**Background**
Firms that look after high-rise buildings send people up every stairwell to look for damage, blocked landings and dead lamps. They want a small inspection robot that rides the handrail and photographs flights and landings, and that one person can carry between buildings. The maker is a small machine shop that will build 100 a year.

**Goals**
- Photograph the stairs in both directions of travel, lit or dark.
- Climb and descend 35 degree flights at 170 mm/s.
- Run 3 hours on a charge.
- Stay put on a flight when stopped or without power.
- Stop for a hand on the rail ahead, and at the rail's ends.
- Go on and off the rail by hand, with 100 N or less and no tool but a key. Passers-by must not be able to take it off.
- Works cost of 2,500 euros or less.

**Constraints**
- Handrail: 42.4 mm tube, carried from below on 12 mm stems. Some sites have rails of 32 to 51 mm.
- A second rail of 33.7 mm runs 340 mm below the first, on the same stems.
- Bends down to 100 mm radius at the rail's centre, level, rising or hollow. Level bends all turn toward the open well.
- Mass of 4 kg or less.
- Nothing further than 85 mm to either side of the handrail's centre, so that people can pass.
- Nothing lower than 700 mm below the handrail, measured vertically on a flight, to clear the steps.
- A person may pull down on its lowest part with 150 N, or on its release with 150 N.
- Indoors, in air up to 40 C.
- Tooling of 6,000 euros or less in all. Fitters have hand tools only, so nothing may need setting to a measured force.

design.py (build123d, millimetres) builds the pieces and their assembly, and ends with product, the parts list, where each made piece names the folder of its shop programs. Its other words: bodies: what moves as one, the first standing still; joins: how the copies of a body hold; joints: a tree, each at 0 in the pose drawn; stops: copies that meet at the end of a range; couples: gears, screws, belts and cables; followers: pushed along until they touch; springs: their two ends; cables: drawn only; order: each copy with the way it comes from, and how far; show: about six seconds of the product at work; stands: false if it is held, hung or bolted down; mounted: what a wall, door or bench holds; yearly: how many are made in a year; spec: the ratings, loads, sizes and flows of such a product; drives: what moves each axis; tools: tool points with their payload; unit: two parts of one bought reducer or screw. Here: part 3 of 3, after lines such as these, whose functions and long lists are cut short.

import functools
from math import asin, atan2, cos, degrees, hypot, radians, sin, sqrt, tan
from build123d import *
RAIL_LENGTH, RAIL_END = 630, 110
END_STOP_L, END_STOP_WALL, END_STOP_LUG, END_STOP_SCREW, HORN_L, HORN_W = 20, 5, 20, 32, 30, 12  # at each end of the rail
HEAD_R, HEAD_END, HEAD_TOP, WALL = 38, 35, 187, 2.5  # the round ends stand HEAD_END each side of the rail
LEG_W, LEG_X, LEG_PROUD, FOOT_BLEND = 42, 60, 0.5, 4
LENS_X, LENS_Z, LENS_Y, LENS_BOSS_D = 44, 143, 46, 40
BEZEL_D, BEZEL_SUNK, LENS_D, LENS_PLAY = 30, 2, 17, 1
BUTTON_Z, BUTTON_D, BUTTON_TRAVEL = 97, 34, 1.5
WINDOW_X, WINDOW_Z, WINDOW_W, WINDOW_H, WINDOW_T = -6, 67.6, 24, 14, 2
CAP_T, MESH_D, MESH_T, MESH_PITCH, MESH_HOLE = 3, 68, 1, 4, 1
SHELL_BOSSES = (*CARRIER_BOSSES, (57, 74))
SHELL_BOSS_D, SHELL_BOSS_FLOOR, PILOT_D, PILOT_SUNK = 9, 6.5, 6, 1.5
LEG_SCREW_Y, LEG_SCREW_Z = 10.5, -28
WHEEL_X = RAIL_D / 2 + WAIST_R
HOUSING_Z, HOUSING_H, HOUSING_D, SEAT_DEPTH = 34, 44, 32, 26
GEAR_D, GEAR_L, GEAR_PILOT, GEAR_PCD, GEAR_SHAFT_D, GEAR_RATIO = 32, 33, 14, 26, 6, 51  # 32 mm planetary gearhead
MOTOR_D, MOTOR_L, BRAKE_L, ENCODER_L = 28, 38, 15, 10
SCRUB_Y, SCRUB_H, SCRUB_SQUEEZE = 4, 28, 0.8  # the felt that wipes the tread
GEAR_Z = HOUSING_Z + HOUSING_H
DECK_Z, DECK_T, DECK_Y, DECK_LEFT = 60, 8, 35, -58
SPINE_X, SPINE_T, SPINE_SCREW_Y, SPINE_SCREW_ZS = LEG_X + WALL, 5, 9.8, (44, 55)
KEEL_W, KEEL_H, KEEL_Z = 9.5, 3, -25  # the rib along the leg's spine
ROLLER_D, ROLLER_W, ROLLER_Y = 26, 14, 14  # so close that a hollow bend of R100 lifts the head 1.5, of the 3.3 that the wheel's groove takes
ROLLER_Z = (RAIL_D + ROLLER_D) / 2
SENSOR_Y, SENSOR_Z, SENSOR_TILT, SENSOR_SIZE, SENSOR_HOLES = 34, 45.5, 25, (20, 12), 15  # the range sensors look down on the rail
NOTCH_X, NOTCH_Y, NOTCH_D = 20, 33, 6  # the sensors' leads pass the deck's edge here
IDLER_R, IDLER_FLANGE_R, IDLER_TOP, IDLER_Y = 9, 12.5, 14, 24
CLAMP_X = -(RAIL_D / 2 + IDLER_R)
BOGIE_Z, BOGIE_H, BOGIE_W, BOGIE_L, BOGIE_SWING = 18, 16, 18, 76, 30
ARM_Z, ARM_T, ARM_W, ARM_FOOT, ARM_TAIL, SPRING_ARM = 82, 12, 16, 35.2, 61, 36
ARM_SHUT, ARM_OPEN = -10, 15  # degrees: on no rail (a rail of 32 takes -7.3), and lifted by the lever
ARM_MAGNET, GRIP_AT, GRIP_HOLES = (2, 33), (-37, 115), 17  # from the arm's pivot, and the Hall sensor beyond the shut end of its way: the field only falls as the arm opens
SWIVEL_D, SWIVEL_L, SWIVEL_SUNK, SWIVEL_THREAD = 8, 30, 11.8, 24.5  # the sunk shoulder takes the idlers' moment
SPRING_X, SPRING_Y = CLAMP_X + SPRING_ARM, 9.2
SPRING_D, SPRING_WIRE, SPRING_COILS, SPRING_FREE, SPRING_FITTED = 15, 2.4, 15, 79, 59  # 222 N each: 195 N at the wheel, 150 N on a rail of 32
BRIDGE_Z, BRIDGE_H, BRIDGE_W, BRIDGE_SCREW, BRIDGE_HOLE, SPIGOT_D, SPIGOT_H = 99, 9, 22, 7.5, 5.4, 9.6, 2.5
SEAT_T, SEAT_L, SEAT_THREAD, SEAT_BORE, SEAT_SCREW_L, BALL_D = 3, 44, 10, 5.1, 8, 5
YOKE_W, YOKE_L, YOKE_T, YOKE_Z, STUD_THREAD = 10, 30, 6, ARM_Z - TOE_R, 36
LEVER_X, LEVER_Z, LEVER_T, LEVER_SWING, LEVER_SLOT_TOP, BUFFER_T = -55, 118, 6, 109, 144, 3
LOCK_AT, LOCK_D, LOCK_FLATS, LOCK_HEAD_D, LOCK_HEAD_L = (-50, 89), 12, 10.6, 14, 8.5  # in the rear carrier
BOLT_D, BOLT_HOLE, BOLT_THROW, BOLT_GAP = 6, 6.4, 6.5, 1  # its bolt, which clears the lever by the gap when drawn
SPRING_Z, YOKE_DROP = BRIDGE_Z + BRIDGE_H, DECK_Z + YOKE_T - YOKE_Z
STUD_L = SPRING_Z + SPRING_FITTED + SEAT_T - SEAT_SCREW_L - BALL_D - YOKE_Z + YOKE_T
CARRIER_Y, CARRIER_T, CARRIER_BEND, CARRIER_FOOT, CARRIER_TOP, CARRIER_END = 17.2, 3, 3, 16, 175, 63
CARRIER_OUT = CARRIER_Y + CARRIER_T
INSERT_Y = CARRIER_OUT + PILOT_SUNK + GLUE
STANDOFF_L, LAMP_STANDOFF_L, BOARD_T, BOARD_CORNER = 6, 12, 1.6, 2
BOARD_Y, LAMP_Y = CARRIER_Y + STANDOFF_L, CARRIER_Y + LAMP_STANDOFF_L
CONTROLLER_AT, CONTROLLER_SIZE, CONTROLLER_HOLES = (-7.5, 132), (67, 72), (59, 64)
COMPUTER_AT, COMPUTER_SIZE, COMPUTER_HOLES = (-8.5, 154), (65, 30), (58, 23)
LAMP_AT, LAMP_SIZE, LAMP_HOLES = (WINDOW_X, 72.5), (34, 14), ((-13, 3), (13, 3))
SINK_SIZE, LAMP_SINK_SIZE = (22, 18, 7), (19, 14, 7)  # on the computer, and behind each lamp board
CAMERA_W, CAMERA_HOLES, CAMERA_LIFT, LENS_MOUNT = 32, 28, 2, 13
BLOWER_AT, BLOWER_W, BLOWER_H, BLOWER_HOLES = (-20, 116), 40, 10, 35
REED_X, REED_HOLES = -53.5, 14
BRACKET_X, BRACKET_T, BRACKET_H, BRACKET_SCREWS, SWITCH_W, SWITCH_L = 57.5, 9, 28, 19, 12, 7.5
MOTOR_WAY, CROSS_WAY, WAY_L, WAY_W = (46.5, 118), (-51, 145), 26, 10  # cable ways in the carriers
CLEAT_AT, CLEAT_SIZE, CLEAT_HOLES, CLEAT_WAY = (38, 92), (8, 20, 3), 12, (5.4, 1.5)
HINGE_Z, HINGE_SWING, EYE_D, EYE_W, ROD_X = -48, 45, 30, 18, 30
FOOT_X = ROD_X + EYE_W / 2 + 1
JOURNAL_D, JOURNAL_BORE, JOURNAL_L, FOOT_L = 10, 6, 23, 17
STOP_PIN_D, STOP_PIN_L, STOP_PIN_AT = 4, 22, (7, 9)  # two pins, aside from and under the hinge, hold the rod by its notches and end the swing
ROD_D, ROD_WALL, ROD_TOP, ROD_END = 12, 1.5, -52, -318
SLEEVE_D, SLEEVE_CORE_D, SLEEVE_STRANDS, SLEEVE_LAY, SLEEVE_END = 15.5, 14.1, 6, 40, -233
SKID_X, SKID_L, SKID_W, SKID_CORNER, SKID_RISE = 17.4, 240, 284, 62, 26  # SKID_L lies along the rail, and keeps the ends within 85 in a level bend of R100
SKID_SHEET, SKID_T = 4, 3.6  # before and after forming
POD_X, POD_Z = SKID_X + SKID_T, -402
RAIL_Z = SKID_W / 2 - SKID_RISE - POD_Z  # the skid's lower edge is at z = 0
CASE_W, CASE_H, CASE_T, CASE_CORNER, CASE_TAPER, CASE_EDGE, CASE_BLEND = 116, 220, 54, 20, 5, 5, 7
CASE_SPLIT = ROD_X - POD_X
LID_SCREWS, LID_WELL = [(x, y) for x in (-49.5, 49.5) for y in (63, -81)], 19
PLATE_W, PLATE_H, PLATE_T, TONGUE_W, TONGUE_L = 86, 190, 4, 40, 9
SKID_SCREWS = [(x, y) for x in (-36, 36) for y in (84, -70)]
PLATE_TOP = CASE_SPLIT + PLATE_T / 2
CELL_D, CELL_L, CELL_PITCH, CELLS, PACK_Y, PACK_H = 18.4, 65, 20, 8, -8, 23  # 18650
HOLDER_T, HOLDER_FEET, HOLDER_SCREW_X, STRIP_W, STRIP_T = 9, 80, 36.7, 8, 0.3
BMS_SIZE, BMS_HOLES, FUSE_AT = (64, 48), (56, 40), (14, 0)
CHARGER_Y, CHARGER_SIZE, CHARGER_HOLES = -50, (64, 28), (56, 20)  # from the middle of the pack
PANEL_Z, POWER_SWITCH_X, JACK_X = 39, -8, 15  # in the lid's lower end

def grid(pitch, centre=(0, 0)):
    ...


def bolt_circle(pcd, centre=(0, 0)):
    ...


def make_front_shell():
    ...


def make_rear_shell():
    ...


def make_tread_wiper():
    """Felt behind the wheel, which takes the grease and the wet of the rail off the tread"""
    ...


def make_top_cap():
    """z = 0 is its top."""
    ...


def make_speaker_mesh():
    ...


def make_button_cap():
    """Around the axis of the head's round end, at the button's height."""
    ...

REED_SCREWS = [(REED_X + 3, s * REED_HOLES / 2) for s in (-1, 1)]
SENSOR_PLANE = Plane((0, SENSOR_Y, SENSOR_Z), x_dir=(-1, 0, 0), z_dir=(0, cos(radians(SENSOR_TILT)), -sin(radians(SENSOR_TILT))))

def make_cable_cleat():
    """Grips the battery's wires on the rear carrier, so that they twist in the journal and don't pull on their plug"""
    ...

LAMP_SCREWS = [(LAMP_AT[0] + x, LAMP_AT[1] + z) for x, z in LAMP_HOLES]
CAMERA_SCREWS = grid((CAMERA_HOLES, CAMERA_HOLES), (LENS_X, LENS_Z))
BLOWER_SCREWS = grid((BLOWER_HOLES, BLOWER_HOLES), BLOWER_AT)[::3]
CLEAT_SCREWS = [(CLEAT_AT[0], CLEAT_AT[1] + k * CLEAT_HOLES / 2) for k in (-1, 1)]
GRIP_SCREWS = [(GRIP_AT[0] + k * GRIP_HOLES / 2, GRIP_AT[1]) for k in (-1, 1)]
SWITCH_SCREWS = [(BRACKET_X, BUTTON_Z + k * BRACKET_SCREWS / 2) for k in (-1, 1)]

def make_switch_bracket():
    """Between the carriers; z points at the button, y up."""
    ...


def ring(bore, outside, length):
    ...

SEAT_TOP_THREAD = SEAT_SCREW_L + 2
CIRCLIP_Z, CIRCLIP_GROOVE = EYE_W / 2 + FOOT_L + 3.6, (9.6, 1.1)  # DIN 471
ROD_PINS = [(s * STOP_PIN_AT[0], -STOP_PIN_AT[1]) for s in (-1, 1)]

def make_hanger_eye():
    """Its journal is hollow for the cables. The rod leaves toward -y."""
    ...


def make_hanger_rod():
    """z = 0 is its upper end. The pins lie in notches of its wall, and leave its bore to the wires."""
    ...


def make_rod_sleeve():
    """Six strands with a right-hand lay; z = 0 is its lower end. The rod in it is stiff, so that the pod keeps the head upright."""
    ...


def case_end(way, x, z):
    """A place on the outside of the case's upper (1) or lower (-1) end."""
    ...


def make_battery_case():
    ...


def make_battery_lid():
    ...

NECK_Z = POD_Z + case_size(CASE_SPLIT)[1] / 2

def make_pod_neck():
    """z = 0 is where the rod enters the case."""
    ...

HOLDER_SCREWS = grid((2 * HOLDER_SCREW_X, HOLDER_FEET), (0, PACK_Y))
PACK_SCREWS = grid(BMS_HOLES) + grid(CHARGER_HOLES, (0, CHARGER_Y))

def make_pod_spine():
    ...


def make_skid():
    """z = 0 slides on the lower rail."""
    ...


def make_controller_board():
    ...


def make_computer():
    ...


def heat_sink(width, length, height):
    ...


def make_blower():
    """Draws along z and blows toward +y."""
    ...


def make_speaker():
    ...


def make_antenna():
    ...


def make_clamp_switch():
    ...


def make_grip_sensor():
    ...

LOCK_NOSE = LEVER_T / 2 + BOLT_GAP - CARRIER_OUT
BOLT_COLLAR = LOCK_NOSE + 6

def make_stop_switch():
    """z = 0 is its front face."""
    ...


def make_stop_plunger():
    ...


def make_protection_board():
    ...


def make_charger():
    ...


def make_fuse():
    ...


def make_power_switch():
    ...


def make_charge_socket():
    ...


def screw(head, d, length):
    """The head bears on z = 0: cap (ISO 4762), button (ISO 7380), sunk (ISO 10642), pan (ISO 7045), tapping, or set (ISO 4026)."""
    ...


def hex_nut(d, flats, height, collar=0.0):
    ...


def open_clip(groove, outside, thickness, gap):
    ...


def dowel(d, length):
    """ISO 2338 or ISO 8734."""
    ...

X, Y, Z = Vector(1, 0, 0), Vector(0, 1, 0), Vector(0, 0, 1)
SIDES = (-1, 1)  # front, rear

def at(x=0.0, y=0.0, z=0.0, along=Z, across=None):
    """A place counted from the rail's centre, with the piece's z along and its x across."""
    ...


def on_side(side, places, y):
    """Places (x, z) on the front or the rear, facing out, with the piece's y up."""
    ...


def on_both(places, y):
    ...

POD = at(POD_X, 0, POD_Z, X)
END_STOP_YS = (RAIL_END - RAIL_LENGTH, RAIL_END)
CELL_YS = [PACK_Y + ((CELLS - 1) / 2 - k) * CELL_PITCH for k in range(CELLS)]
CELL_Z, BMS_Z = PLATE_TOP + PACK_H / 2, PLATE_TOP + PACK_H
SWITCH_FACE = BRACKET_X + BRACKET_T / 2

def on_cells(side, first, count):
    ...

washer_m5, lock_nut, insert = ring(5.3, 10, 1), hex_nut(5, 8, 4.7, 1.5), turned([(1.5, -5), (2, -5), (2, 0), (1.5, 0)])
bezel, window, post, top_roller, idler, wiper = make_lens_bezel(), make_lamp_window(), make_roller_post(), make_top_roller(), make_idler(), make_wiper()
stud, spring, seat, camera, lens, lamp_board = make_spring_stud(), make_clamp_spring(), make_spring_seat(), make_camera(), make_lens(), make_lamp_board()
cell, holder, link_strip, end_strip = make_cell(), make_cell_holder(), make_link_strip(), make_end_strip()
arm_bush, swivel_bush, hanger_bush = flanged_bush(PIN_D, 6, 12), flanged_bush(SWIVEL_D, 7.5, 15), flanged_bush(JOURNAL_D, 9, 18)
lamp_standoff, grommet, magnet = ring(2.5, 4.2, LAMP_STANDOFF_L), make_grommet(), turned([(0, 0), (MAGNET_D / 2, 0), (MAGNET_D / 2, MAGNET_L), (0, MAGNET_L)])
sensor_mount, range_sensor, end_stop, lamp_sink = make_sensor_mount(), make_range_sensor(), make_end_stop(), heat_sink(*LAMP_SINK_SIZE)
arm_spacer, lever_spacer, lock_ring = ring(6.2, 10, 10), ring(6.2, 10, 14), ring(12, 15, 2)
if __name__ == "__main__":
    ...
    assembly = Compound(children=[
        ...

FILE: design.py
        *[p * screw("button", 2.5, 6) for p in on_both(LAMP_SCREWS, LAMP_Y + BOARD_T)],  # Board screw
        *[p * Rot(Z=90) * grommet for p in on_both([CROSS_WAY], CARRIER_Y + CARRIER_T / 2)],  # Grommet
        *[p * grommet for p in on_side(1, [MOTOR_WAY], CARRIER_Y + CARRIER_T / 2)],  # Grommet
        on_side(1, [CONTROLLER_AT], BOARD_Y)[0] * make_controller_board(),  # Controller board-1
        *[p * lamp_board for p in on_both([LAMP_AT], LAMP_Y)],  # Lamp board
        on_side(-1, [COMPUTER_AT], BOARD_Y)[0] * make_computer(),  # Computer-1
        on_side(-1, [COMPUTER_AT], BOARD_Y + BOARD_T + 1.2)[0] * heat_sink(*SINK_SIZE),  # Heat sink-1
        *[p * Rot(Y=180) * lamp_sink for p in on_both([LAMP_AT], LAMP_Y)],  # Lamp sink
        on_side(-1, [BLOWER_AT], CARRIER_OUT)[0] * make_blower(),  # Blower-1
        *[p * screw("pan", 2, 6) for p in on_side(-1, BLOWER_SCREWS, CARRIER_OUT + 3)],  # Blower screw
        *[p * camera for p in on_both([(LENS_X, LENS_Z)], CARRIER_OUT)],  # Camera
        *[p * lens for p in on_both([(LENS_X, LENS_Z)], CARRIER_OUT + LENS_MOUNT)],  # Lens
        *[p * lock_ring for p in on_both([(LENS_X, LENS_Z)], CARRIER_OUT + LENS_MOUNT)],  # Lens lock ring
        *[p * screw("pan", 2, 6) for p in on_both(CAMERA_SCREWS, CARRIER_OUT + CAMERA_LIFT + BOARD_T)],  # Camera screw
        at(REED_X, 0, DECK_Z, Z, -Y) * make_clamp_switch(),  # Clamp switch-1
        *[at(x, y, DECK_Z + 3) * screw("button", 3, 8) for x, y in REED_SCREWS],  # Switch screw
        at(GRIP_AT[0], CARRIER_Y, GRIP_AT[1], -Y) * make_grip_sensor(),  # Grip sensor-1
        *[at(x, CARRIER_Y - 3, z, -Y) * screw("button", 3, 6) for x, z in GRIP_SCREWS],  # Grip screw
        at(BRACKET_X, 0, BUTTON_Z, X) * make_switch_bracket(),  # Switch bracket-1
        *[p * screw("tapping", 2.9, 9.5) for p in on_both(SWITCH_SCREWS, CARRIER_OUT)],  # Bracket screw
        at(SWITCH_FACE, 0, BUTTON_Z, X) * make_stop_switch(),  # Stop switch-1
        at(SWITCH_FACE, 0, BUTTON_Z, X) * make_stop_plunger(),  # Stop plunger-1
        at(-HEAD_END, 0, HEAD_TOP - CAP_T) * make_speaker(),  # Speaker-1
        at(HEAD_END - 5, 0, HEAD_TOP - CAP_T, -Z) * make_antenna(),  # Antenna-1
        # covers of the head
        at() * make_front_shell(),  # Front shell-1
        at() * make_rear_shell(),  # Rear shell-1
        *[p * insert for p in on_side(1, SHELL_BOSSES, -INSERT_Y)],  # Shell insert
        *[p * screw("cap", 3, 16) for p in on_side(1, SHELL_BOSSES, SHELL_BOSS_FLOOR - CARRIER_Y)],  # Shell screw
        *[at(LEG_X, s * LEG_SCREW_Y, LEG_SCREW_Z, -X) * screw("sunk", 3, 6) for s in SIDES],  # Leg screw
        at(z=HEAD_TOP) * make_top_cap(),  # Top cap-1
        at(-HEAD_END, 0, HEAD_TOP - MESH_T) * make_speaker_mesh(),  # Speaker mesh-1
        at(HEAD_END, 0, BUTTON_Z) * make_button_cap(),  # Button cap-1
        *[p * bezel for p in on_both([(LENS_X, LENS_Z)], LENS_Y - BEZEL_SUNK)],  # Lens bezel
        *[p * window for p in on_both([(WINDOW_X, WINDOW_Z)], HEAD_R - WINDOW_T)],  # Lamp window
        at(0, SCRUB_Y, 0, -Y) * make_tread_wiper(),  # Tread wiper-1
        # hanger
        *[at(x, 0, HINGE_Z, way) * hanger_bush for x, way in ((FOOT_X, -X), (FOOT_X + FOOT_L, X))],  # Hanger bush
        at(ROD_X, 0, HINGE_Z, X) * make_hanger_eye(),  # Hanger eye-1
        at(FOOT_X + FOOT_L + 1, 0, HINGE_Z, X) * ring(10.5, 16, 0.5),  # Friction washer-1
        at(ROD_X + CIRCLIP_Z - 1, 0, HINGE_Z, X) * ring(10.1, 16, 1),  # Hanger shim-1
        at(ROD_X + CIRCLIP_Z, 0, HINGE_Z, X, -Z) * open_clip(CIRCLIP_GROOVE[0], 13.2, 1, 1.5),  # Hanger circlip-1
        at(ROD_X, 0, ROD_TOP) * make_hanger_rod(),  # Hanger rod-1
        *[at(ROD_X - EYE_W / 2 + 0.5, y, HINGE_Z + z, X) * dowel(STOP_PIN_D, STOP_PIN_L) for y, z in ROD_PINS],  # Rod pin
        on_side(1, [CLEAT_AT], CARRIER_OUT)[0] * make_cable_cleat(),  # Cable cleat-1
        *[p * screw("button", 3, 6) for p in on_side(1, CLEAT_SCREWS, CARRIER_OUT + CLEAT_SIZE[2])],  # Cleat screw
        at(ROD_X, 0, SLEEVE_END) * make_rod_sleeve(),  # Rod sleeve-1
        at(ROD_X, 0, NECK_Z) * make_pod_neck(),  # Pod neck-1

        # battery pod
        POD * Pos(Z=PLATE_TOP - PLATE_T) * make_pod_spine(),  # Pod spine-1
        *[POD * Pos(0, PACK_Y, PLATE_TOP) * Rot(Z=turn) * holder for turn in (180, 0)],  # Cell holder
        *[POD * Pos(x, y, PLATE_TOP + 2) * screw("button", 3, 6) for x, y in HOLDER_SCREWS],  # Holder screw
        *[POD * Pos(0, y, CELL_Z) * Rot(Y=90 if k // 2 % 2 else -90) * Pos(Z=-CELL_L / 2) * cell for k, y in enumerate(CELL_YS)],  # Cell
        *[on_cells(side, first, 4) * link_strip for side, first in ((1, 0), (-1, 2), (1, 4))],  # Link strip
        *[on_cells(-1, first, 2) * end_strip for first in (0, 6)],  # End strip
        POD * Pos(0, PACK_Y, BMS_Z) * make_protection_board(),  # Protection board-1
        POD * Pos(0, PACK_Y + CHARGER_Y, BMS_Z) * make_charger(),  # Charger-1
        POD * Pos(FUSE_AT[0], PACK_Y + FUSE_AT[1], BMS_Z + BOARD_T + 1) * make_fuse(),  # Fuse-1
        *[POD * Pos(x, PACK_Y + y, BMS_Z + BOARD_T) * screw("tapping", 2.2, 6.5) for x, y in PACK_SCREWS],  # Pack screw
        POD * make_battery_case(),  # Battery case-1
        POD * make_battery_lid(),  # Battery lid-1
        *[POD * Pos(x, y, CASE_SPLIT) * insert for x, y in LID_SCREWS],  # Case insert
        *[POD * Pos(x, y, LID_WELL) * screw("cap", 3, 16) for x, y in LID_SCREWS],  # Lid screw
        POD * Location(case_end(-1, POWER_SWITCH_X, PANEL_Z)) * make_power_switch(),  # Power switch-1
        POD * Location(case_end(-1, JACK_X, PANEL_Z)) * make_charge_socket(),  # Charge socket-1
        POD * Location(case_end(-1, JACK_X, PANEL_Z)) * Rot(X=180) * Pos(Z=WALL) * hex_nut(8, 10, 2),  # Socket nut-1
        POD * Pos(0, SKID_RISE, -SKID_T) * make_skid(),  # Skid-1
        *[POD * Pos(x, y, -SKID_T) * Rot(X=180) * screw("sunk", 4, 16) for x, y in SKID_SCREWS],  # Skid screw
    ])


# ---------------------------------------------------------------- the product

def point(x=0.0, y=0.0, z=0.0):
    return [x, y, z + RAIL_Z]


def each(name, first, last=None):
    """each("Pin", 3) is Pin-1 to Pin-3; each("Pin", 2, 3) is Pin-2 and Pin-3."""
    return [f"{name}-{k}" for k in (range(first, last + 1) if last else range(1, first + 1))]


def one(*names):
    return [f"{name}-1" for name in names]


def made(material, finish, **more):
    return {"material": material, "finish": finish, **more}


def bought(name, grams=None, finish=None, material=None, **more):
    return {"bought": name, **{k: v for k, v in (("grams", grams), ("finish", finish), ("material", material)) if v}, **more}


def thread(d, pitch, start, end, male=False):
    return {"male": male, "d": d, "pitch": pitch, "from": list(start), "to": list(end)}


def put(copies, way=None, travel=30):
    return {"put": [copies] if isinstance(copies, str) else copies, **({"from": list(way), "travel": travel} if way else {})}


def group(name, *steps):
    return {"group": name, "steps": list(steps)}


def all_copies(steps):
    return [c for step in steps for c in (all_copies(step["steps"]) if "group" in step else step["put"]) if c[0] != "@"]


def bearing(name, k):
    return [f"{name} bearing inner-{k}", f"{name} bearing outer-{k}"]


def hinge(name, on, moves, place, axis, **more):
    return {"name": name, "type": "hinge", "on": on, "moves": moves, "at": point(*place), "axis": list(axis), **more}


def lead(d, colour, *corners):
    """A cable through corners (x, y, z), on the head unless a body is named last; each corner is rounded to over three diameters."""
    spots = [(c[3] if len(c) > 3 else "head", Vector(point(*c[:3]))) for c in corners]
    ways = [(b[1] - a[1]).normalized() for a, b in zip(spots, spots[1:])]
    through = [(*spots[0], ways[0])]
    for (body, spot), before, after in zip(spots[1:], ways, ways[1:]):
        run = max(3.2 * d * tan(radians(before.get_angle(after)) / 2), 1)
        through += [(body, spot - before * run, before), (body, spot + after * run, after)]
    through.append((*spots[-1], ways[-1]))
    return {"d": d, "finish": f"{colour} rubber", "through": [[body, [round(v, 2) for v in spot], [round(v, 3) for v in way]] for body, spot, way in through]}


GREY, BLACK, CREAM, WHITE = "#5c676c plastic", "#202426 plastic", "#e3e6cd plastic", "#e8e9ee plastic"
ALUMINIUM, SHEET, STAINLESS, ACETAL = "aluminium 6061-T6", "aluminium 5052-H32", "stainless steel 303", "acetal (POM)"
GEARMOTOR = "planetary gearbox 32 mm 51:1 with DC motor 12 V 15 W 6000 rpm, spring-applied brake 12 V 3 W 0.1 N m and magnetic encoder"
STOP_SWITCH = "latching push switch 12 x 12, normally closed, 24 V 0.1 A"
KEY_LOCK = "key-operated plunger lock M12 x 1, with a sprung and bevelled bolt of 6 mm"

MADE = {
    "Front shell": made("PA12", GREY), "Rear shell": made("PA12", GREY), "Top cap": made("PA12", GREY), "Button cap": made("PA12", GREY),
    "Release paddle": made("PA12", GREY), "Speaker mesh": made(SHEET, "#4c5255 paint"), "Lens bezel": made(ALUMINIUM, "aluminium"),
    "Lamp window": made("acrylic", "#eef0e0 plastic"), "Sensor mount": made("PA12", WHITE), "Switch bracket": made("PA12", BLACK), "Cable cleat": made("PA12", BLACK),
    "Saddle": made(ALUMINIUM, "aluminium"), "Roller post": made(ALUMINIUM, "aluminium"), "Leg spine": made(ALUMINIUM, "#5c676c paint"),
    "Front carrier": made(SHEET, "aluminium"), "Rear carrier": made(SHEET, "aluminium"),
    "Drive housing": made(ALUMINIUM, "aluminium"), "Bearing retainer": made("stainless steel 304", "stainless steel"), "Wheel shaft": made(STAINLESS, "stainless steel"),
    "Wheel hub": made(ALUMINIUM, "aluminium"), "Wheel tread": made("TPU", "#51595d plastic"),
    **{name: made(STAINLESS, "stainless steel") for name in ("Outer spacer", "Inner spacer", "Wheel spacer", "Wheel washer", "Idler spacer", "Axle spacer", "Axle shim")},
    "Pivot pin": made("stainless steel 420", "stainless steel"),
    "Idler": made(ACETAL, WHITE), "Top roller": made(ACETAL, WHITE), "Bogie": made(ALUMINIUM, "aluminium"),
    "Front cheek": made("PA12", CREAM), "Rear cheek": made("PA12", CREAM), "Wiper": made("felt", "#dcdcc8 felt"),
    "Clamp arm": made("aluminium 7075-T6", "aluminium"), "Spring bridge": made(ALUMINIUM, "aluminium"),
    "Spring seat": made(ALUMINIUM, "aluminium", threads=[thread(5, 0.8, (0, 0, -SEAT_L), (0, 0, SEAT_THREAD - SEAT_L)), thread(6, 1, (0, 0, SEAT_T), (0, 0, SEAT_T - SEAT_TOP_THREAD))]),
    "Clamp spring": made("spring steel", "blackened steel"),
    "Spring yoke": made("stainless steel 304", "stainless steel", threads=[thread(5, 0.8, (0, s * SPRING_Y, YOKE_T), (0, s * SPRING_Y, 0)) for s in SIDES]),
    "Release lever": made("stainless steel 304", "stainless steel"),
    "Controller board": made("FR4", "green plastic"), "Lamp board": made("FR4", "green plastic"),
    "Hanger eye": made(ALUMINIUM, "#dce0e4 paint"), "Hanger rod": made("stainless steel 304", "stainless steel"), "Pod neck": made("PA12", BLACK),
    "Pod spine": made("stainless steel 304", "stainless steel"), "Cell holder": made("PA12", BLACK),
    "Battery case": made("PA12", BLACK), "Battery lid": made("PA12", BLACK), "Skid": made("HDPE", "#17191b plastic"),
    "Spring stud": made("stainless steel 304", "stainless steel", threads=[thread(5, 0.8, (0, 0, a), (0, 0, b), True) for a, b in ((0, YOKE_T), (STUD_L - STUD_THREAD, STUD_L))]),
    "Rod sleeve": made("PA12", "#b4b4c2 plastic"), "Tread wiper": made("felt", "dark grey felt"), "End stop": made("PA12", GREY),
}
# Screws in metal are set with medium threadlocker; the nuts that set something have nylon inserts.
STANDARD = {
    "Spine screw": "ISO10642 M4x12", "Carrier screw": "ISO7380 M4x10", "Flange screw": "ISO4762 M3x10", "Gearhead screw": "ISO4762 M3x50",
    "Drive bearing inner": "BEARING 698", "Drive bearing outer": "BEARING 698", "Roller bearing inner": "BEARING 685", "Roller bearing outer": "BEARING 685",
    "Coupling screw": "ISO4026 M4x4", "Wheel screw": "ISO4762 M5x12", "Idler screw": "ISO4762 M5x50", "Roller screw": "ISO7380 M5x30",
    "Roller washer": "ISO7089 M5", "Roller nut": "ISO7040 M5", "Post screw": "ISO10642 M3x14", "Cheek screw": "ISO10642 M3x10", "Wiper screw": "TAPPING 2.2x9.5",
    "Lever magnet": "MAGNET 6x5", "Pivot clip": "DIN6799 5", "Bridge screw": "ISO10642 M3x10", "Seat screw": "ISO7380 M6x8", "Seat ball": "BALL 5",
    "Paddle screw": "ISO10642 M3x10", "Standoff": "STANDOFF M2.5x6", "Lamp standoff": "STANDOFF M2.5x12",
    "Board screw": "ISO7380 M2.5x6", "Blower screw": "ISO7045 M2x6", "Camera screw": "ISO7045 M2x6",
    "Switch screw": "ISO7380 M3x8", "Bracket screw": "TAPPING 2.9x9.5", "Shell insert": "INSERT M3x5", "Shell screw": "ISO4762 M3x16", "Leg screw": "ISO10642 M3x6",
    "Carrier dowel": "ISO2338 3x8", "Cleat screw": "ISO7380 M3x6", "Holder screw": "ISO7380 M3x6", "Pack screw": "TAPPING 2.2x6.5",
    "Case insert": "INSERT M3x5", "Lid screw": "ISO4762 M3x16", "Power switch": "SWITCH rocker", "Charge socket": "JACK 5.5x2.1", "Skid screw": "ISO10642 M4x16",
    "Arm magnet": "MAGNET 6x5", "Bridge dowel": "ISO2338 3x8", "Lever buffer": "FOOT 8x3", "Grip screw": "ISO7380 M3x6", "Mount screw": "ISO7380 M3x8", "Sensor screw": "TAPPING 2.2x6.5",
    "End stop screw": "ISO4762 M4x25", "End stop nut": "ISO4032 M4",
}
UNITS = {
    "Handrail": bought("handrail tube 42.4 x 2", None, "stainless steel", "stainless steel 304"),
    "Lower rail": bought("handrail tube 33.7 x 2", None, "stainless steel", "stainless steel 304", prop=True),
    "Gearhead": bought(GEARMOTOR, 105, "steel", "steel", threads=[thread(3, 0.5, (x, y, 0), (x, y, 6)) for x, y in bolt_circle(GEAR_PCD)]),
    "Gearhead output": bought(GEARMOTOR, 45, "steel", "steel"), "Motor": bought(GEARMOTOR, 60, "zinc steel", "steel"), "Motor rotor": bought(GEARMOTOR, 35, "copper", "steel"),
    "Brake": bought(GEARMOTOR, 45, "blackened steel", "steel"), "Brake disc": bought(GEARMOTOR, 4, "steel", "steel"),
    "Encoder": bought(GEARMOTOR, 5, "black plastic", "PBT"), "Encoder magnet": bought(GEARMOTOR, 2, "dark grey plastic", "ferrite"),
    "Wheel key": bought("parallel key DIN 6885 A 2 x 2 x 18", None, "steel", "steel C45"),
    "Arm bush": bought("flanged polymer bush 6 x 8 x 6", None, "dark grey plastic", ACETAL),
    "Swivel bush": bought("flanged bush 8 x 10 x 7.5, bronze lined with PTFE", None, "bronze", "phosphor bronze"),
    "Hanger bush": bought("flanged polymer bush 10 x 12 x 9", None, "dark grey plastic", ACETAL),
    "Arm spacer": bought("nylon spacer 6.2 x 10 x 10", None, "white plastic", "PA6"), "Lever spacer": bought("nylon spacer 6.2 x 10 x 14", None, "white plastic", "PA6"),
    "Swivel screw": bought("shoulder screw ISO 7379 8 x 30, M6", None, "blackened steel", "steel", threads=[thread(6, 1, (0, 0, -SWIVEL_L), (0, 0, -SWIVEL_L - 11), True)]),
    "Lever lock": bought(KEY_LOCK, 14, "nickel", "brass", threads=[thread(LOCK_D, 1, (0, 0, 0), (0, 0, LOCK_NOSE), True)]), "Lock bolt": bought(KEY_LOCK, 3, "stainless steel", STAINLESS),
    "Lock nut": bought("panel nut M12 x 1", None, "nickel", "brass", threads=[thread(LOCK_D, 1, (0, 0, 0), (0, 0, 2.5))]),
    "Friction washer": bought("wave spring washer 10.5 x 16 x 0.2, 1.3 free, 40 N at 0.5", None, "stainless steel", "stainless spring steel 301", flexible=True),
    "Hanger shim": bought("shim ring DIN 988 10 x 16 x 1", None, "steel", "steel"),
    "Hanger circlip": bought("circlip DIN 471 10 x 1", None, "blackened steel", "spring steel", flexible=True),
    "Rod pin": bought("hardened dowel pin ISO 8734 4 x 22", None, "steel", "bearing steel 100Cr6"),
    "Grommet": bought("oval grommet for a slot 26 x 10 in a 3 mm wall", None, "black rubber", "rubber EPDM"),
    "Computer": bought("single-board computer 65 x 30 with radio, amplifier and two camera ports, 5 V 4 W", 14, "green plastic", "FR4"),
    "Heat sink": bought("heat sink 22 x 18 x 7 with thermal tape", None, "black paint", ALUMINIUM),
    "Lamp sink": bought("heat sink 19 x 14 x 7 with thermal tape", None, "black paint", ALUMINIUM),
    "Blower": bought("blower fan 40 x 40 x 10, 5 V 0.6 W", 12, "black plastic", "PBT"),
    "Camera": bought("camera module 32 x 32, 12 megapixels, 3.3 V 0.6 W", 7, "black plastic", "FR4", threads=[thread(12, 0.5, (0, 0, LENS_MOUNT), (0, 0, LENS_MOUNT - 8))]),
    "Lens": bought("fisheye lens M12 x 0.5, 185 degrees", 9, "#0c0e10 plastic", "glass", threads=[thread(12, 0.5, (0, 0, 3), (0, 0, -6), True)]),
    "Lens lock ring": bought("lock ring M12 x 0.5", None, "black paint", ALUMINIUM, threads=[thread(12, 0.5, (0, 0, 0), (0, 0, 2))]),
    "Speaker": bought("speaker 28 mm 8 ohm 1 W", 6, "black plastic", "ABS"), "Antenna": bought("adhesive antenna 40 x 12, 2.4 and 5 GHz", 1, "black plastic", "FR4"),
    "Clamp switch": bought("reed switch 23 x 14, normally open, 24 V 0.5 A", 3, "black plastic", "PBT"),
    "Grip sensor": bought("linear Hall sensor 25 x 11 with lead, 3.3 V 5 mA", 2, "black plastic", "PBT"),
    "Range sensor": bought("time-of-flight sensor module VL53L7CX with lead, 8 x 8 zones over 60 x 60 degrees, 5 V 0.1 A", 1.5, "white plastic", "FR4"),
    "Stop switch": bought(STOP_SWITCH, 1.5, "black plastic", "PBT"), "Stop plunger": bought(STOP_SWITCH, 0.5, "red plastic", "PBT"),
    "Protection board": bought("4S lithium-ion protection and gauge board 14.4 V 10 A with thermistor, fuse socket and terminals", 18, "blue plastic", "FR4"),
    "Charger": bought("4S CC/CV charger module 16.8 V 2 A, input 18 to 28 V, fused and reverse-blocking", 12, "blue plastic", "FR4"),
    "Cell": bought("lithium-ion cell 18650, 3.6 V 3.3 Ah", 47, "#3f7f5f plastic", "steel"),
    "Link strip": bought("cell tab 8 x 0.3 x 70, nickel-plated steel", None, "nickel", "steel"), "End strip": bought("cell tab 8 x 0.3 x 30, nickel-plated steel", None, "nickel", "steel"),
    "Fuse": bought("mini blade fuse 10 A", 1, "red plastic", "PA6"),
    "Socket nut": bought("panel nut M8 x 1", None, "nickel", "brass", threads=[thread(8, 1, (0, 0, 0), (0, 0, 2))]),
}


def roller_group(name, copy, k, spacer, axis):
    """A roller with its two bearings, the first of which is number k."""
    return group(name, put(copy), put(bearing("Roller", k), -axis), put(spacer, axis), put(bearing("Roller", k + 1), axis))


def post_group(k):
    return group(f"post {k}", put(f"Roller screw-{k}"), put(f"Axle shim-{2 * k + 1}", X, 40), roller_group(f"top roller {k}", f"Top roller-{k}", 2 * k + 3, f"Axle spacer-{k + 2}", X),
                 put(f"@top roller {k}", X, 40), put(f"Axle shim-{2 * k + 2}", X), put(f"Roller washer-{k}", X), put(f"Roller post-{k}", X), put(f"Roller nut-{k}", X))


def sensor_group(k, side):
    facing = Vector(0, side * SENSOR_PLANE.z_dir.Y, SENSOR_PLANE.z_dir.Z)
    return group(f"sensor {k}", put(f"Sensor mount-{k}"), put(f"Range sensor-{k}", facing), put(each("Sensor screw", 2 * k - 1, 2 * k), facing))


PANEL_WAY = Vector(sin(radians(CASE_TAPER)), 0, -cos(radians(CASE_TAPER)))
LID_WAY = Vector(cos(radians(CASE_TAPER)), 0, -sin(radians(CASE_TAPER)))  # along the case's end, under the neck
# The battery's wires are threaded dead, from their plug's end, through the journal and down the rod, before the rod goes into the eye.
# Their ends are then put on the protection board's terminals and the switch's tag; fuse and lid come last.
POD_ORDER = [
    group("pod", put("Pod spine-1"), put("Hanger rod-1", Z),
          group("pack", put("Cell holder-1"), put(each("Cell", CELLS), Y, 70), put("Cell holder-2", Y), put(["Link strip-1", "Link strip-3"], Y), put(["Link strip-2", *each("End strip", 2)], -Y)),
          put("@pack", X), put(each("Holder screw", 4), X, 40), put(one("Protection board", "Charger"), X), put(each("Pack screw", 8), X),
          group("case", put("Battery case-1"), put(each("Case insert", 4), X)), put("@case", -X),
          put("Pod neck-1", Z, 260), put("Rod sleeve-1", Z, 200), put("Skid-1", -X), put(each("Skid screw", 4), -X)),
    put("@pod", -Z), put(each("Rod pin", 2), -X), put("Fuse-1", X),
    group("lid", put("Battery lid-1"), put(one("Power switch", "Charge socket"), PANEL_WAY), put("Socket nut-1", -PANEL_WAY, 15)), put("@lid", LID_WAY, 60), put(each("Lid screw", 4), X, 50),
]
ORDER = [
    put("Saddle-1"), put(each("Carrier dowel", 4), Z), put("Clamp switch-1", Z), put(each("Switch screw", 2), Z), put("Lever buffer-1", -X),
    post_group(1), post_group(2), put(["@post 1"], -Z), put(["@post 2"], -Z), put(each("Post screw", 4), Z),
    sensor_group(1, -1), sensor_group(2, 1), put("@sensor 1", -Y), put("@sensor 2", Y), put(each("Mount screw", 4), -Z),
    group("drive", put("Drive housing-1"),
          group("spindle", put("Wheel shaft-1"), put(bearing("Drive", 2), -Z, 80), put(one("Inner spacer", "Outer spacer"), -Z, 80), put(bearing("Drive", 1), -Z, 60)),
          put("@spindle", -Z, 60), put("Bearing retainer-1", -Z, 50),
          put(one("Gearhead", "Gearhead output", "Motor", "Motor rotor", "Brake", "Brake disc", "Encoder", "Encoder magnet"), Z),
          put(each("Gearhead screw", 4), -Z, 60), put("Coupling screw-1", -Y)),
    put("@drive", Z, 90), put(each("Flange screw", 4), Z, 120),
    put("Wheel spacer-1", -Z, 50), put("Wheel key-1", X),
    group("wheel", put("Wheel hub-1"), put("Wheel tread-1", Z, 60)), put("@wheel", -Z, 60), put("Wheel washer-1", -Z), put("Wheel screw-1", -Z),
    group("leg", put("Leg spine-1"), put("Hanger bush-1", -X), put("Hanger bush-2", X)), put("@leg", X, 50), put(each("Spine screw", 4), X),
    # the clamp is stacked on the pins of the front carrier, which lies flat; the spring seats are only started, and run down once it stands on the saddle
    group("clamp", put("Front carrier-1"), put(each("Standoff", 4) + each("Lamp standoff", 2), Y), put("Grommet-1", -Y),
          put(each("Pivot pin", 3), Y, 50), put(each("Pivot clip", 3), -X, 15), put(one("Arm spacer", "Lever spacer"), Y, 50),
          group("arm", put("Clamp arm-1"), put("Arm bush-1", -Y), put(["Arm bush-2", "Arm magnet-1"], Y)), put("@arm", Y, 50),
          group("lever", put("Release lever-1"), put("Lever magnet-1", Y)), put("@lever", Y, 50), put(["Arm spacer-2", "Lever spacer-2"], Y),
          group("bridge", put("Spring bridge-1"), put("Bridge dowel-1", -Y), put("Bridge dowel-2", Y)), put("@bridge", Y, 50), put(each("Bridge screw", 2), -Y),
          group("rear wall", put("Rear carrier-1"), put(each("Standoff", 5, 8) + each("Lamp standoff", 3, 4), -Y), put(each("Grommet", 2, 3), Y),
                put(one("Lever lock", "Lock bolt"), Y, 40), put("Lock nut-1", -Y), put("Grip sensor-1", -Y), put(each("Grip screw", 2), -Y)),
          put("@rear wall", Y, 40), put(each("Bridge screw", 3, 4), Y), put(each("Pivot clip", 4, 6), -X, 15),
          group("yoke", put("Spring yoke-1"), put(each("Spring stud", 2), Z)), put("@yoke", -Z, 120), put(each("Clamp spring", 2), Z, 80),
          *[step for k in (1, 2) for step in (group(f"seat {k}", put(f"Spring seat-{k}"), put(f"Seat ball-{k}", Z), put(f"Seat screw-{k}", Z)), put(f"@seat {k}", Z, 60))]),
    put("@clamp", Z, 150), put(each("Carrier screw", 4), Z, 130),
    group("bogie", put("Bogie-1"), put("Swivel bush-1", -Z), put("Swivel bush-2", Z), put(each("Axle spacer", 2), -Z),
          roller_group("idler 1", "Idler-1", 1, "Idler spacer-1", Z), roller_group("idler 2", "Idler-2", 3, "Idler spacer-2", Z), put("@idler 1", -Z), put("@idler 2", -Z),
          put(each("Axle shim", 2), -Z), put(each("Idler screw", 2), -Z, 60),
          put("Front cheek-1", -Y), put("Cheek screw-1", -Y), put("Wiper-1", -Y), put("Wiper screw-1", -Y),
          put("Rear cheek-1", Y), put("Cheek screw-2", Y), put("Wiper-2", Y), put("Wiper screw-2", Y)),
    put("@bogie", -Z, 80), put("Swivel screw-1", -Z, 50),
    group("stop", put("Switch bracket-1"), put(one("Stop switch", "Stop plunger"), X)), put("@stop", X), put(each("Bracket screw", 2), -Y), put(each("Bracket screw", 3, 4), Y),
    group("front lamp", put("Lamp board-1"), put("Lamp sink-1", Y)), put("@front lamp", -Y), put(one("Computer", "Blower", "Camera"), -Y),
    put(each("Board screw", 4) + each("Board screw", 9, 10) + each("Blower screw", 2) + each("Camera screw", 4), -Y), put("Heat sink-1", -Y),
    group("front lens", put("Lens-1"), put("Lens lock ring-1", Y)), put("@front lens", -Y),
    group("rear lamp", put("Lamp board-2"), put("Lamp sink-2", -Y)), put("@rear lamp", Y), put(["Controller board-1", "Camera-2"], Y),
    put(each("Board screw", 5, 8) + each("Board screw", 11, 12) + each("Camera screw", 5, 8), Y),
    group("rear lens", put("Lens-2"), put("Lens lock ring-2", -Y)), put("@rear lens", Y),
    put("Hanger eye-1", -X, 40), put("Friction washer-1", X), put("Hanger shim-1", X), put("Hanger circlip-1", X),
    *POD_ORDER, put("Cable cleat-1", Y), put(each("Cleat screw", 2), Y),
    # the cap's leads are plugged into the computer while the front is still open
    group("rear cover", put("Rear shell-1"), put("Lens bezel-2", Y), put("Lamp window-2", Y), put("Tread wiper-1", -Y)), put("@rear cover", Y, 80),
    group("cap", put("Top cap-1"), put("Speaker mesh-1", Z), put(one("Speaker", "Antenna"), -Z)), put("@cap", -Y, 80),
    group("front cover", put("Front shell-1"), put(each("Shell insert", 4), Y), put("Lens bezel-1", -Y), put("Lamp window-1", -Y)), put("@front cover", -Y, 60),
    put(each("Shell screw", 4), Y, 70), put(each("Leg screw", 2), -X, 15), put("Button cap-1", X), put("Release paddle-1", -X), put(each("Paddle screw", 2), -X),
    put(one("Handrail", "Lower rail"), -Y, RAIL_LENGTH),  # in use the robot is set on the rail from above with its lever lifted
    put("End stop-1", -Y, 60), put("End stop-2", Y, 60), put("End stop screw-1", -X, 40), put("End stop screw-2", X, 40), put("End stop nut-1", X), put("End stop nut-2", -X),
]

BODIES = {
    "wheel": one("Wheel shaft", "Wheel hub", "Wheel tread", "Wheel key", "Wheel washer", "Wheel screw", "Wheel spacer", "Inner spacer", "Coupling screw", "Gearhead output")
    + each("Drive bearing inner", 2),
    "rotor": one("Motor rotor", "Brake disc", "Encoder magnet"),
    "arm": one("Clamp arm", "Arm magnet", "Swivel screw") + each("Arm bush", 2),
    "yoke": one("Spring yoke") + each("Spring stud", 2) + each("Spring seat", 2) + each("Seat screw", 2) + each("Seat ball", 2),
    "bogie": one("Bogie", "Front cheek", "Rear cheek") + each("Roller bearing inner", 4)
    + [c for name in ("Swivel bush", "Cheek screw", "Wiper", "Wiper screw", "Idler screw", "Idler spacer", "Axle spacer", "Axle shim") for c in each(name, 2)],
    "lever": one("Release lever", "Lever magnet", "Release paddle") + each("Paddle screw", 2),
    "button": one("Button cap", "Stop plunger"),
    "bolt": one("Lock bolt"),
    "hanger": all_copies(POD_ORDER) + one("Hanger eye", "Hanger shim", "Hanger circlip"),
    **{f"{end} idler": [f"Idler-{k}", *each("Roller bearing outer", 2 * k - 1, 2 * k)] for k, end in ((1, "front"), (2, "rear"))},
    **{f"{end} roller": [f"Top roller-{k}", *each("Roller bearing outer", 2 * k + 3, 2 * k + 4)] for k, end in ((1, "front"), (2, "rear"))},
}
RAILS = one("Handrail", "Lower rail")
STAIRWELL = RAILS + [c for name in ("End stop", "End stop screw", "End stop nut") for c in each(name, 2)]
TRAVEL = [-y + s * (END_STOP_L + HORN_L + ROLLER_Y + ROLLER_D / 2) for s, y in zip(SIDES, END_STOP_YS)][::-1]
ENDS = ((1, -1, "front"), (2, 1, "rear"))

# Where the cables end: the sockets at the controller's edges (x, z), and the top of the protection board
PLUG_Y, LAMP_PLUG_Y, BMS_X = BOARD_Y + BOARD_T + 2.2, LAMP_Y + BOARD_T + 1.5, POD_X + BMS_Z + BOARD_T
(BOARD_LEFT, BOARD_BOTTOM), _, _, (BOARD_RIGHT, BOARD_TOP) = grid(CONTROLLER_SIZE, CONTROLLER_AT)
SOCKETS = {"battery": (9.5, BOARD_BOTTOM), "computer": (-14, BOARD_TOP),
           **{name: (BOARD_RIGHT, z) for name, z in (("motor", 115), ("stop", 126), ("rear sensor", 134), ("front sensor", 143), ("encoder", 152))},
           **{name: (BOARD_LEFT, z) for name, z in (("clamp", 112), ("rear lamp", 121), ("blower", 138), ("grip", 146), ("front lamp", 154))}}
LAMP_TOP = LAMP_AT[1] + LAMP_SIZE[1] / 2


def plug(name, dx=0.0, dz=0.0):
    return SOCKETS[name][0] + dx, PLUG_Y, SOCKETS[name][1] + dz


def in_pod(*corners):
    return [(*c, "hanger") for c in corners]


def trunk(d, colour, start, in_rod, in_journal, lane, pin):
    """From the pod up the rod, through the journal, up the leg beside the spine's rib, and under the cleat; it hangs in a loop below its plug."""
    (x, y), (journal_y, journal_z), turn = in_rod, in_journal, ROD_END - 6 + (in_rod[0] - ROD_X)
    leg_x, leg_y, wall, cleat = SPINE_X + SPINE_T + 0.85, KEEL_W / 2 + 2.8 + lane, CARRIER_OUT + 0.8, CLEAT_AT[1] + lane
    return lead(d, colour, *in_pod(*start, (BMS_X + 7, y, turn), (x, y, turn), (x, journal_y, HINGE_Z + journal_z)),
                (leg_x, journal_y, HINGE_Z + journal_z), (leg_x, leg_y, KEEL_Z - 7), (leg_x, leg_y, 66.8), (49 + lane, 25, 66.8), (49 + lane, wall, cleat), (30, wall, cleat),
                (plug("battery", pin)[0], PLUG_Y, 79), plug("battery", pin, 2))


def sensor_lead(side, name, *across):
    """From a range sensor through the notch in the deck's edge, and over the motor's plug to the controller."""
    y, top = side * (SENSOR_Y + 0.7), plug(name)[2]
    return lead(1.8, "grey", (SENSOR_SIZE[0] / 2, y, SENSOR_Z - 0.3), (NOTCH_X, side * NOTCH_Y, SENSOR_Z - 0.3), *across, (32 - side, 33, 100), (32 - side, 33, top - 8), (33, PLUG_Y, top), plug(name))


def cell_tap(d, colour, side, first, count, pad):
    z = POD_Z + sum(CELL_YS[first:first + count]) / count
    y = side * (CELL_L / 2 + STRIP_T + d / 2)
    return lead(d, colour, *in_pod((POD_X + CELL_Z, y, z), (BMS_X + 5, y + side, z), (BMS_X + 5, side * 24, z + (POD_Z + PACK_Y + pad - z) * 0.3),
                                   (BMS_X + d / 2, side * 24, POD_Z + PACK_Y + pad)))


POD_END = POD_Z - CASE_H / 2 + 20.4  # the tags of the power switch

product = {
    "name": "Handrail-climbing stairwell inspection robot",
    "yearly": 100,
    "pieces": {**{name: {"folder": name.lower().replace(" ", "_"), **piece} for name, piece in MADE.items()}, **{name: bought(size) for name, size in STANDARD.items()}, **UNITS},
    "bodies": {"stairwell": STAIRWELL, "head": [c for c in all_copies(ORDER) if c not in STAIRWELL + sum(BODIES.values(), [])], **BODIES},
    "joins": [
        ["Wheel tread-1", "Wheel hub-1", "overmould"], ["Lever magnet-1", "Release lever-1", "glue"], ["Arm magnet-1", "Clamp arm-1", "glue"], ["Button cap-1", "Stop plunger-1", "glue"],
        *[[c, "Wheel shaft-1", "press"] for c in each("Drive bearing inner", 2)],
        *[[c, roller, "press"] for k, roller in enumerate(each("Idler", 2) + each("Top roller", 2)) for c in each("Roller bearing outer", 2 * k + 1, 2 * k + 2)],
        *[[c, seat, "press"] for name, seat in (("Arm bush", "Clamp arm-1"), ("Swivel bush", "Bogie-1"), ("Hanger bush", "Leg spine-1")) for c in each(name, 2)],
        *[[c, "Front carrier-1", "press"] for c in each("Standoff", 4) + each("Lamp standoff", 2)],  # self-clinching
        *[[c, "Rear carrier-1", "press"] for c in each("Standoff", 5, 8) + each("Lamp standoff", 3, 4)],
        *[[c, "Saddle-1", "press"] for c in each("Carrier dowel", 4)], *[[c, "Spring bridge-1", "press"] for c in each("Bridge dowel", 2)],
        ["Grommet-1", "Front carrier-1", "snap"], *[[c, "Rear carrier-1", "snap"] for c in each("Grommet", 2, 3)],
        *[[c, seat, "press"] for name, seat in (("Shell insert", "Front shell-1"), ("Case insert", "Battery case-1")) for c in each(name, 4)],  # knurled and melted in
        *[[f"{name}-{k}", f"{end.title()} shell-1", "glue"] for k, _, end in ENDS for name in ("Lens bezel", "Lamp window")],
        ["Tread wiper-1", "Rear shell-1", "glue"], ["Lever buffer-1", "Saddle-1", "glue"], *[[c, "Handrail-1", "clamp"] for c in each("End stop", 2)],
        *[[c, "Top cap-1", "glue"] for c in one("Speaker mesh", "Speaker", "Antenna")], ["Heat sink-1", "Computer-1", "glue"], ["Stop switch-1", "Switch bracket-1", "glue"],
        *[[f"Lamp sink-{k}", f"Lamp board-{k}", "glue"] for k, _, _ in ENDS],
        ["Hanger rod-1", "Pod spine-1", "weld"],  # TIG, four fillets of 20 mm
        *[[c, "Hanger eye-1", "press"] for c in each("Rod pin", 2)], ["Rod sleeve-1", "Hanger rod-1", "glue"], ["Pod neck-1", "Hanger rod-1", "glue"], ["Hanger circlip-1", "Hanger eye-1", "snap"],
        *[[tab, c, "weld"] for tab, first, last in (("Link strip-1", 1, 4), ("Link strip-2", 3, 6), ("Link strip-3", 5, 8), ("End strip-1", 1, 2), ("End strip-2", 7, 8))
          for c in each("Cell", first, last)],  # spot welds
        *[[c, holder, "glue"] for c in each("Cell", CELLS) for holder in each("Cell holder", 2)],  # bedded in silicone
        ["Fuse-1", "Protection board-1", "press"],  # its blades plug into sprung contacts
        ["Power switch-1", "Battery lid-1", "snap"],
    ],
    "joints": [
        # the robot rolls along the rail, its slopes and its bends
        {"name": "travel", "type": "slide", "on": "stairwell", "moves": "head", "at": point(), "axis": [0, -1, 0], "range": TRAVEL},
        hinge("drive wheel", "head", "wheel", (WHEEL_X, 0, HOUSING_Z + SEAT_DEPTH / 2), Z),
        hinge("motor", "head", "rotor", (WHEEL_X, 0, GEAR_Z + GEAR_L + MOTOR_L / 2), Z),
        {"name": "lock", "type": "slide", "on": "head", "moves": "bolt", "at": point(LOCK_AT[0], CARRIER_OUT + BOLT_COLLAR, LOCK_AT[1]), "axis": list(Y), "range": [0, BOLT_THROW]},  # drawn by the key
        hinge("release", "head", "lever", (LEVER_X, 0, LEVER_Z), Y, range=[0, LEVER_SWING], after={"lock": BOLT_THROW}, holds_by=["Lock bolt-1", "Release lever-1"]),  # lifted, it stays past centre
        hinge("clamp", "head", "arm", (CLAMP_X, 0, ARM_Z), Y, range=[0, ARM_OPEN + 0.5]),  # without this rail it closes on to ARM_SHUT
        {"name": "spring yoke", "type": "slide", "on": "head", "moves": "yoke", "at": point(SPRING_X, 0, BRIDGE_Z + BRIDGE_H / 2), "axis": list(Z), "range": [YOKE_DROP, 0]},
        hinge("bend", "arm", "bogie", (CLAMP_X, 0, BOGIE_Z + BOGIE_H / 2), Z, range=[-BOGIE_SWING, BOGIE_SWING], after={"lock": BOLT_THROW, "release": LEVER_SWING},
              holds_by="load"),  # the rail steers it
        hinge("hanger", "head", "hanger", (FOOT_X + FOOT_L / 2, 0, HINGE_Z), X, range=[-HINGE_SWING, HINGE_SWING], holds_by="load"),  # it hangs plumb; the wave washer damps it
        {"name": "stop", "type": "slide", "on": "head", "moves": "button", "at": point(SWITCH_FACE, 0, BUTTON_Z), "axis": [-1, 0, 0], "range": [0, BUTTON_TRAVEL]},
        *[hinge(f"{end} idler", "bogie", f"{end} idler", (CLAMP_X, s * IDLER_Y, 0), Z) for _, s, end in ENDS],
        *[hinge(f"{end} roller", "head", f"{end} roller", (0, s * ROLLER_Y, ROLLER_Z), X) for _, s, end in ENDS],
    ],
    "stops": [{"joint": "clamp", "at": 0, "between": ["Idler-1", "Handrail-1"]},
              {"joint": "spring yoke", "at": 0, "between": ["Spring yoke-1", "Clamp arm-1"]}, {"joint": "spring yoke", "at": YOKE_DROP, "between": ["Spring yoke-1", "Saddle-1"]},
              {"joint": "release", "at": 0, "between": ["Release lever-1", "Lever buffer-1"]}, {"joint": "release", "at": LEVER_SWING, "between": ["Release lever-1", "Pivot pin-3"]},
              *[{"joint": "hanger", "at": s * HINGE_SWING, "between": [f"Rod pin-{k}", "Leg spine-1"]} for k, s, _ in ENDS],
              *[{"joint": "travel", "at": TRAVEL[-k], "between": [f"Top roller-{k}", f"End stop-{k}"]} for k, _, _ in ENDS]],
    "couples": [{"follows": "drive wheel", "drive": "travel", "between": ["Wheel tread-1", "Handrail-1"], "friction": True},
                {"follows": "motor", "drive": "drive wheel", "ratio": GEAR_RATIO, "between": ["Motor rotor-1", "Gearhead output-1"], "unit": True},
                *[{"follows": f"{end} {wheel}", "drive": "travel", "between": [f"{name}-{k}", "Handrail-1"], "friction": True}
                  for k, _, end in ENDS for wheel, name in (("idler", "Idler"), ("roller", "Top roller"))]],
    "followers": [{"joint": "clamp", "between": ["Clamp arm-1", "Release lever-1"], "toward": -1},
                  {"joint": "spring yoke", "between": ["Spring yoke-1", "Clamp arm-1"], "toward": 1}],
    "springs": [{"copy": f"Clamp spring-{k}", "from": ["head", point(SPRING_X, s * SPRING_Y, SPRING_Z)],
                 "to": ["yoke", point(SPRING_X, s * SPRING_Y, SPRING_Z + SPRING_FITTED)]} for k, s, _ in ENDS],
    # 24 mN m at 6000 rpm through 51:1 at 70%: 0.85 N m and 118 rpm at the 14 mm waist, and 1.34 N m at the current limit.
    # A flight of 35 degrees asks 30 N and a bend of R100 0.55 N m. The tread grips to 97 N at a friction of 0.5; it climbs down to 0.16, and parks down to 0.11.
    "drives": [{"joint": "travel", "by": ["Motor-1", "Motor rotor-1"], "rated": 60, "peak": 95, "speed": 170, "brake": True}],
    "tools": [{"on": "Lens-1", "at": point(LENS_X, -LENS_Y, LENS_Z), "payload_kg": 0}],
    # Supply rails
    #   charge 18 to 28 V from the socket, through the charger (16.8 V, 2 A; no current comes back) to the protection board's charge pads
    #   pack   14.4 V, 10 A fuse: 4S2P cells, protection board, power switch, up the rod to the controller's J1 (0.75 mm2, 3.8 A peak)
    #   drive  14.4 V, 3 A: from the pack through Q1, whose gate needs the stop switch, the clamp switch and the watchdog in series
    #   coil   14.4 V, 0.3 A: from the pack through Q6, on the same gate; a motor that runs downhill can't feed it
    #   5 V    3 A: the controller's step-down converter; computer, blower, range sensors and lamps
    #   3.3 V  0.2 A: the controller's regulator; microcontroller, tilt sensor, grip sensor and encoder
    # Loads and inputs
    #   motor (1.6 A rated, 2.5 A limit): DRV8870 bridge, J2    brake (0.25 A, holds without power): Q3, J2    both pulsed down to 12 V    encoder: J3
    #   stop switch: J4    clamp switch, closed while the lever is folded: J5    computer, 5 V and serial line: J6    blower: Q5, J7
    #   lamp boards, 0.6 A each, flashed with the cameras' shutters: Q4, J8 and J9
    #   range sensors, which see the rail from 12 mm ahead of the shell, a hand on it, and its end: J10 and J11
    #   grip sensor, which reads the arm's angle and so whether a rail is gripped: J12
    #   cameras, speaker and antenna: the computer's own ports
    # The two switches have latching JST GH plugs, which fit no socket that carries a supply; swapped with each other, they are still in series.
    # The end stops are the home for the encoder's count, and the cameras correct it on the way.
    "cables": [
        trunk(1.6, "red", [(58.5, POWER_SWITCH_X + 3.5, POD_END), (BMS_X + 7, POWER_SWITCH_X + 3.5, POD_END + 30), (BMS_X + 7, 0, POD_Z + 30)], (ROD_X - 1.2, 0), (0, 1.1), -1.7, -4.5),
        trunk(1.6, "black", [(BMS_X + 2, 4, POD_Z + 14), (BMS_X + 2, 4, POD_Z + 26)], (ROD_X + 0.6, 1), (1, -0.6), 0, -1.5),
        trunk(1.6, "grey", [(BMS_X + 2, -4, POD_Z + 14), (BMS_X + 2, -4, POD_Z + 26)], (ROD_X + 0.6, -1), (-1, -0.6), 1.7, 3),  # two cores, for the gauge
        lead(1.6, "red", *in_pod((BMS_X + 0.8, POWER_SWITCH_X - 3.5, POD_Z - 28), (BMS_X + 4, POWER_SWITCH_X - 3.5, POD_Z - 42), (BMS_X + 4, POWER_SWITCH_X - 3.5, POD_Z - 72),
                                 (58.5, POWER_SWITCH_X - 3.5, POD_END))),
        *[lead(1.4, colour, *in_pod((BMS_X + 0.7, JACK_X + 3 * s, first), (BMS_X + 2.5, JACK_X + 3 * s, (first + last[2]) / 2), (last[0], JACK_X + last[1] * s, last[2])))
          for s, colour in ((-1, "red"), (1, "black")) for first, last in ((POD_Z - 28, (BMS_X + 0.7, 3, POD_Z - 47)), (POD_Z - 69, (58.9, 1.5, POD_END - 4)))],
        cell_tap(1.6, "red", -1, 0, 2, 14), cell_tap(1.6, "black", -1, 6, 2, -14), cell_tap(1, "white", 1, 0, 4, 10), cell_tap(1, "yellow", -1, 2, 4, 9), cell_tap(1, "blue", 1, 4, 4, -10),
        *[lead(1.4, colour, (WHEEL_X + 16, y, 143), (56, y, 143), (56, y, z), (54.5, PLUG_Y, z), (38, PLUG_Y, plug("motor")[2] + pin), plug("motor", -2, pin))
          for colour, y, z, pin in (("red", 2, 119, -1), ("black", -2, 117.4, -3))],

        lead(1.8, "blue", (WHEEL_X + 16, 0, 158), (59, 0, 158), (59, 5, 120.7), (52, PLUG_Y, 120.7), (38, PLUG_Y, plug("motor")[2] + 2), plug("motor", -2, 2)),
        lead(2, "grey", (WHEEL_X, 16, 168), (WHEEL_X, PLUG_Y + 1, 168), (33.5, PLUG_Y, plug("encoder")[2]), plug("encoder")),
        lead(1.5, "yellow", (SWITCH_FACE - 4.5, 0, BUTTON_Z + 9), (SWITCH_FACE - 4.5, 0, 115.5), (50, PLUG_Y + 2, 115.5), (36, PLUG_Y, plug("stop")[2]), plug("stop")),
        lead(1.4, "yellow", (REED_X - 3.7, 11.5, DECK_Z + 3), (REED_X - 3.7, 15, DECK_Z + 3), (-43, 25, DECK_Z + 4), (-40, 25, 90), (-49, PLUG_Y, 104), (-49, PLUG_Y, plug("clamp")[2]), plug("clamp")),
        lead(1.4, "green", (GRIP_AT[0] - 8.5, 15.7, GRIP_AT[1] + 5.5), (CROSS_WAY[0], 12, 130), (CROSS_WAY[0], 10, 144), (CROSS_WAY[0], PLUG_Y, plug("grip")[2]), plug("grip")),
        sensor_lead(-1, "front sensor", (NOTCH_X, -NOTCH_Y, 67), (16.5, -20, 67), (16.5, 20, 67), (22, 33, 74)), sensor_lead(1, "rear sensor", (NOTCH_X, NOTCH_Y, 70)),
        lead(1.4, "black", plug("blower"), (CROSS_WAY[0], PLUG_Y, plug("blower")[2]), (CROSS_WAY[0] - 2, 14, 139), (CROSS_WAY[0] - 2, 5, 150), (CROSS_WAY[0], -PLUG_Y, 148),
             (-46, -PLUG_Y, 126), (BLOWER_AT[0] - BLOWER_W / 2, -PLUG_Y, 124)),
        lead(1.8, "white", plug("front lamp"), (CROSS_WAY[0], PLUG_Y, 154), (CROSS_WAY[0], -PLUG_Y, 154), (-46, -PLUG_Y, 90), (WINDOW_X, -LAMP_PLUG_Y, 90),
             (WINDOW_X, -LAMP_PLUG_Y, LAMP_TOP)),
        lead(1.8, "white", plug("rear lamp"), (-52, PLUG_Y + 2, plug("rear lamp")[2]), (-39, 31, 90), (WINDOW_X, LAMP_PLUG_Y, 90), (WINDOW_X, LAMP_PLUG_Y, LAMP_TOP)),
        *[lead(1.4, colour, plug("computer", pin), (plug("computer", pin)[0], PLUG_Y, 178.5), (plug("computer", pin)[0], -PLUG_Y, 178.5),
               (plug("computer", pin)[0], -PLUG_Y, 168))
          for colour, pin in (("red", -3), ("black", -1), ("grey", 2))],
        lead(1.2, "black", (-HEAD_END + 5, -5, HEAD_TOP - CAP_T - 5.3), (-26.5, -PLUG_Y, 176.7), (-26.5, -PLUG_Y, 168)),
        lead(1.1, "black", (20, -5, HEAD_TOP - CAP_T - 1.4), (20, -PLUG_Y + 1.5, 178), (14, -PLUG_Y + 1.5, 168)),
        lead(0.3, "orange", (LENS_X, -25, LENS_Z + 15), (LENS_X, -25, 161.5), (28, -26, 161.5), (COMPUTER_AT[0] + 32, -26, 157)),
        lead(0.3, "orange", (LENS_X - 3, 25, LENS_Z + 15), (LENS_X - 3, 25, 177), (LENS_X - 3, -27.5, 177), (20, -27.5, 162), (COMPUTER_AT[0] + 22, -27, 157)),
    ],
    "order": ORDER,
    "show": [{"move": {"lock": BOLT_THROW}, "seconds": 0.2}, {"move": {"release": LEVER_SWING}, "seconds": 0.6}, {"move": {"bend": 20}, "seconds": 0.3}, {"move": {"bend": 0}, "seconds": 0.3},
             {"move": {"release": 0}, "seconds": 0.6}, {"move": {"lock": 0}, "seconds": 0.2},
             {"move": {"travel": 380, "hanger": 25}, "seconds": 2.3}, {"light": True, "move": {"hanger": 0}, "seconds": 0.6}, {"move": {"travel": 0}, "seconds": 2.3}],
    "stands": False,
    "mounted": RAILS,
    "spec": {"grams": 3500 + 1250, "volts": 14.4, "watts": 25, "run_hours": 3,
             "loads": [{"joint": "release", "newtons": 150}, {"on": "Pod spine-1", "newtons": 150, "way": [0, 0, -1]}]},  # a hand on the lever, and a tug at the pod
}
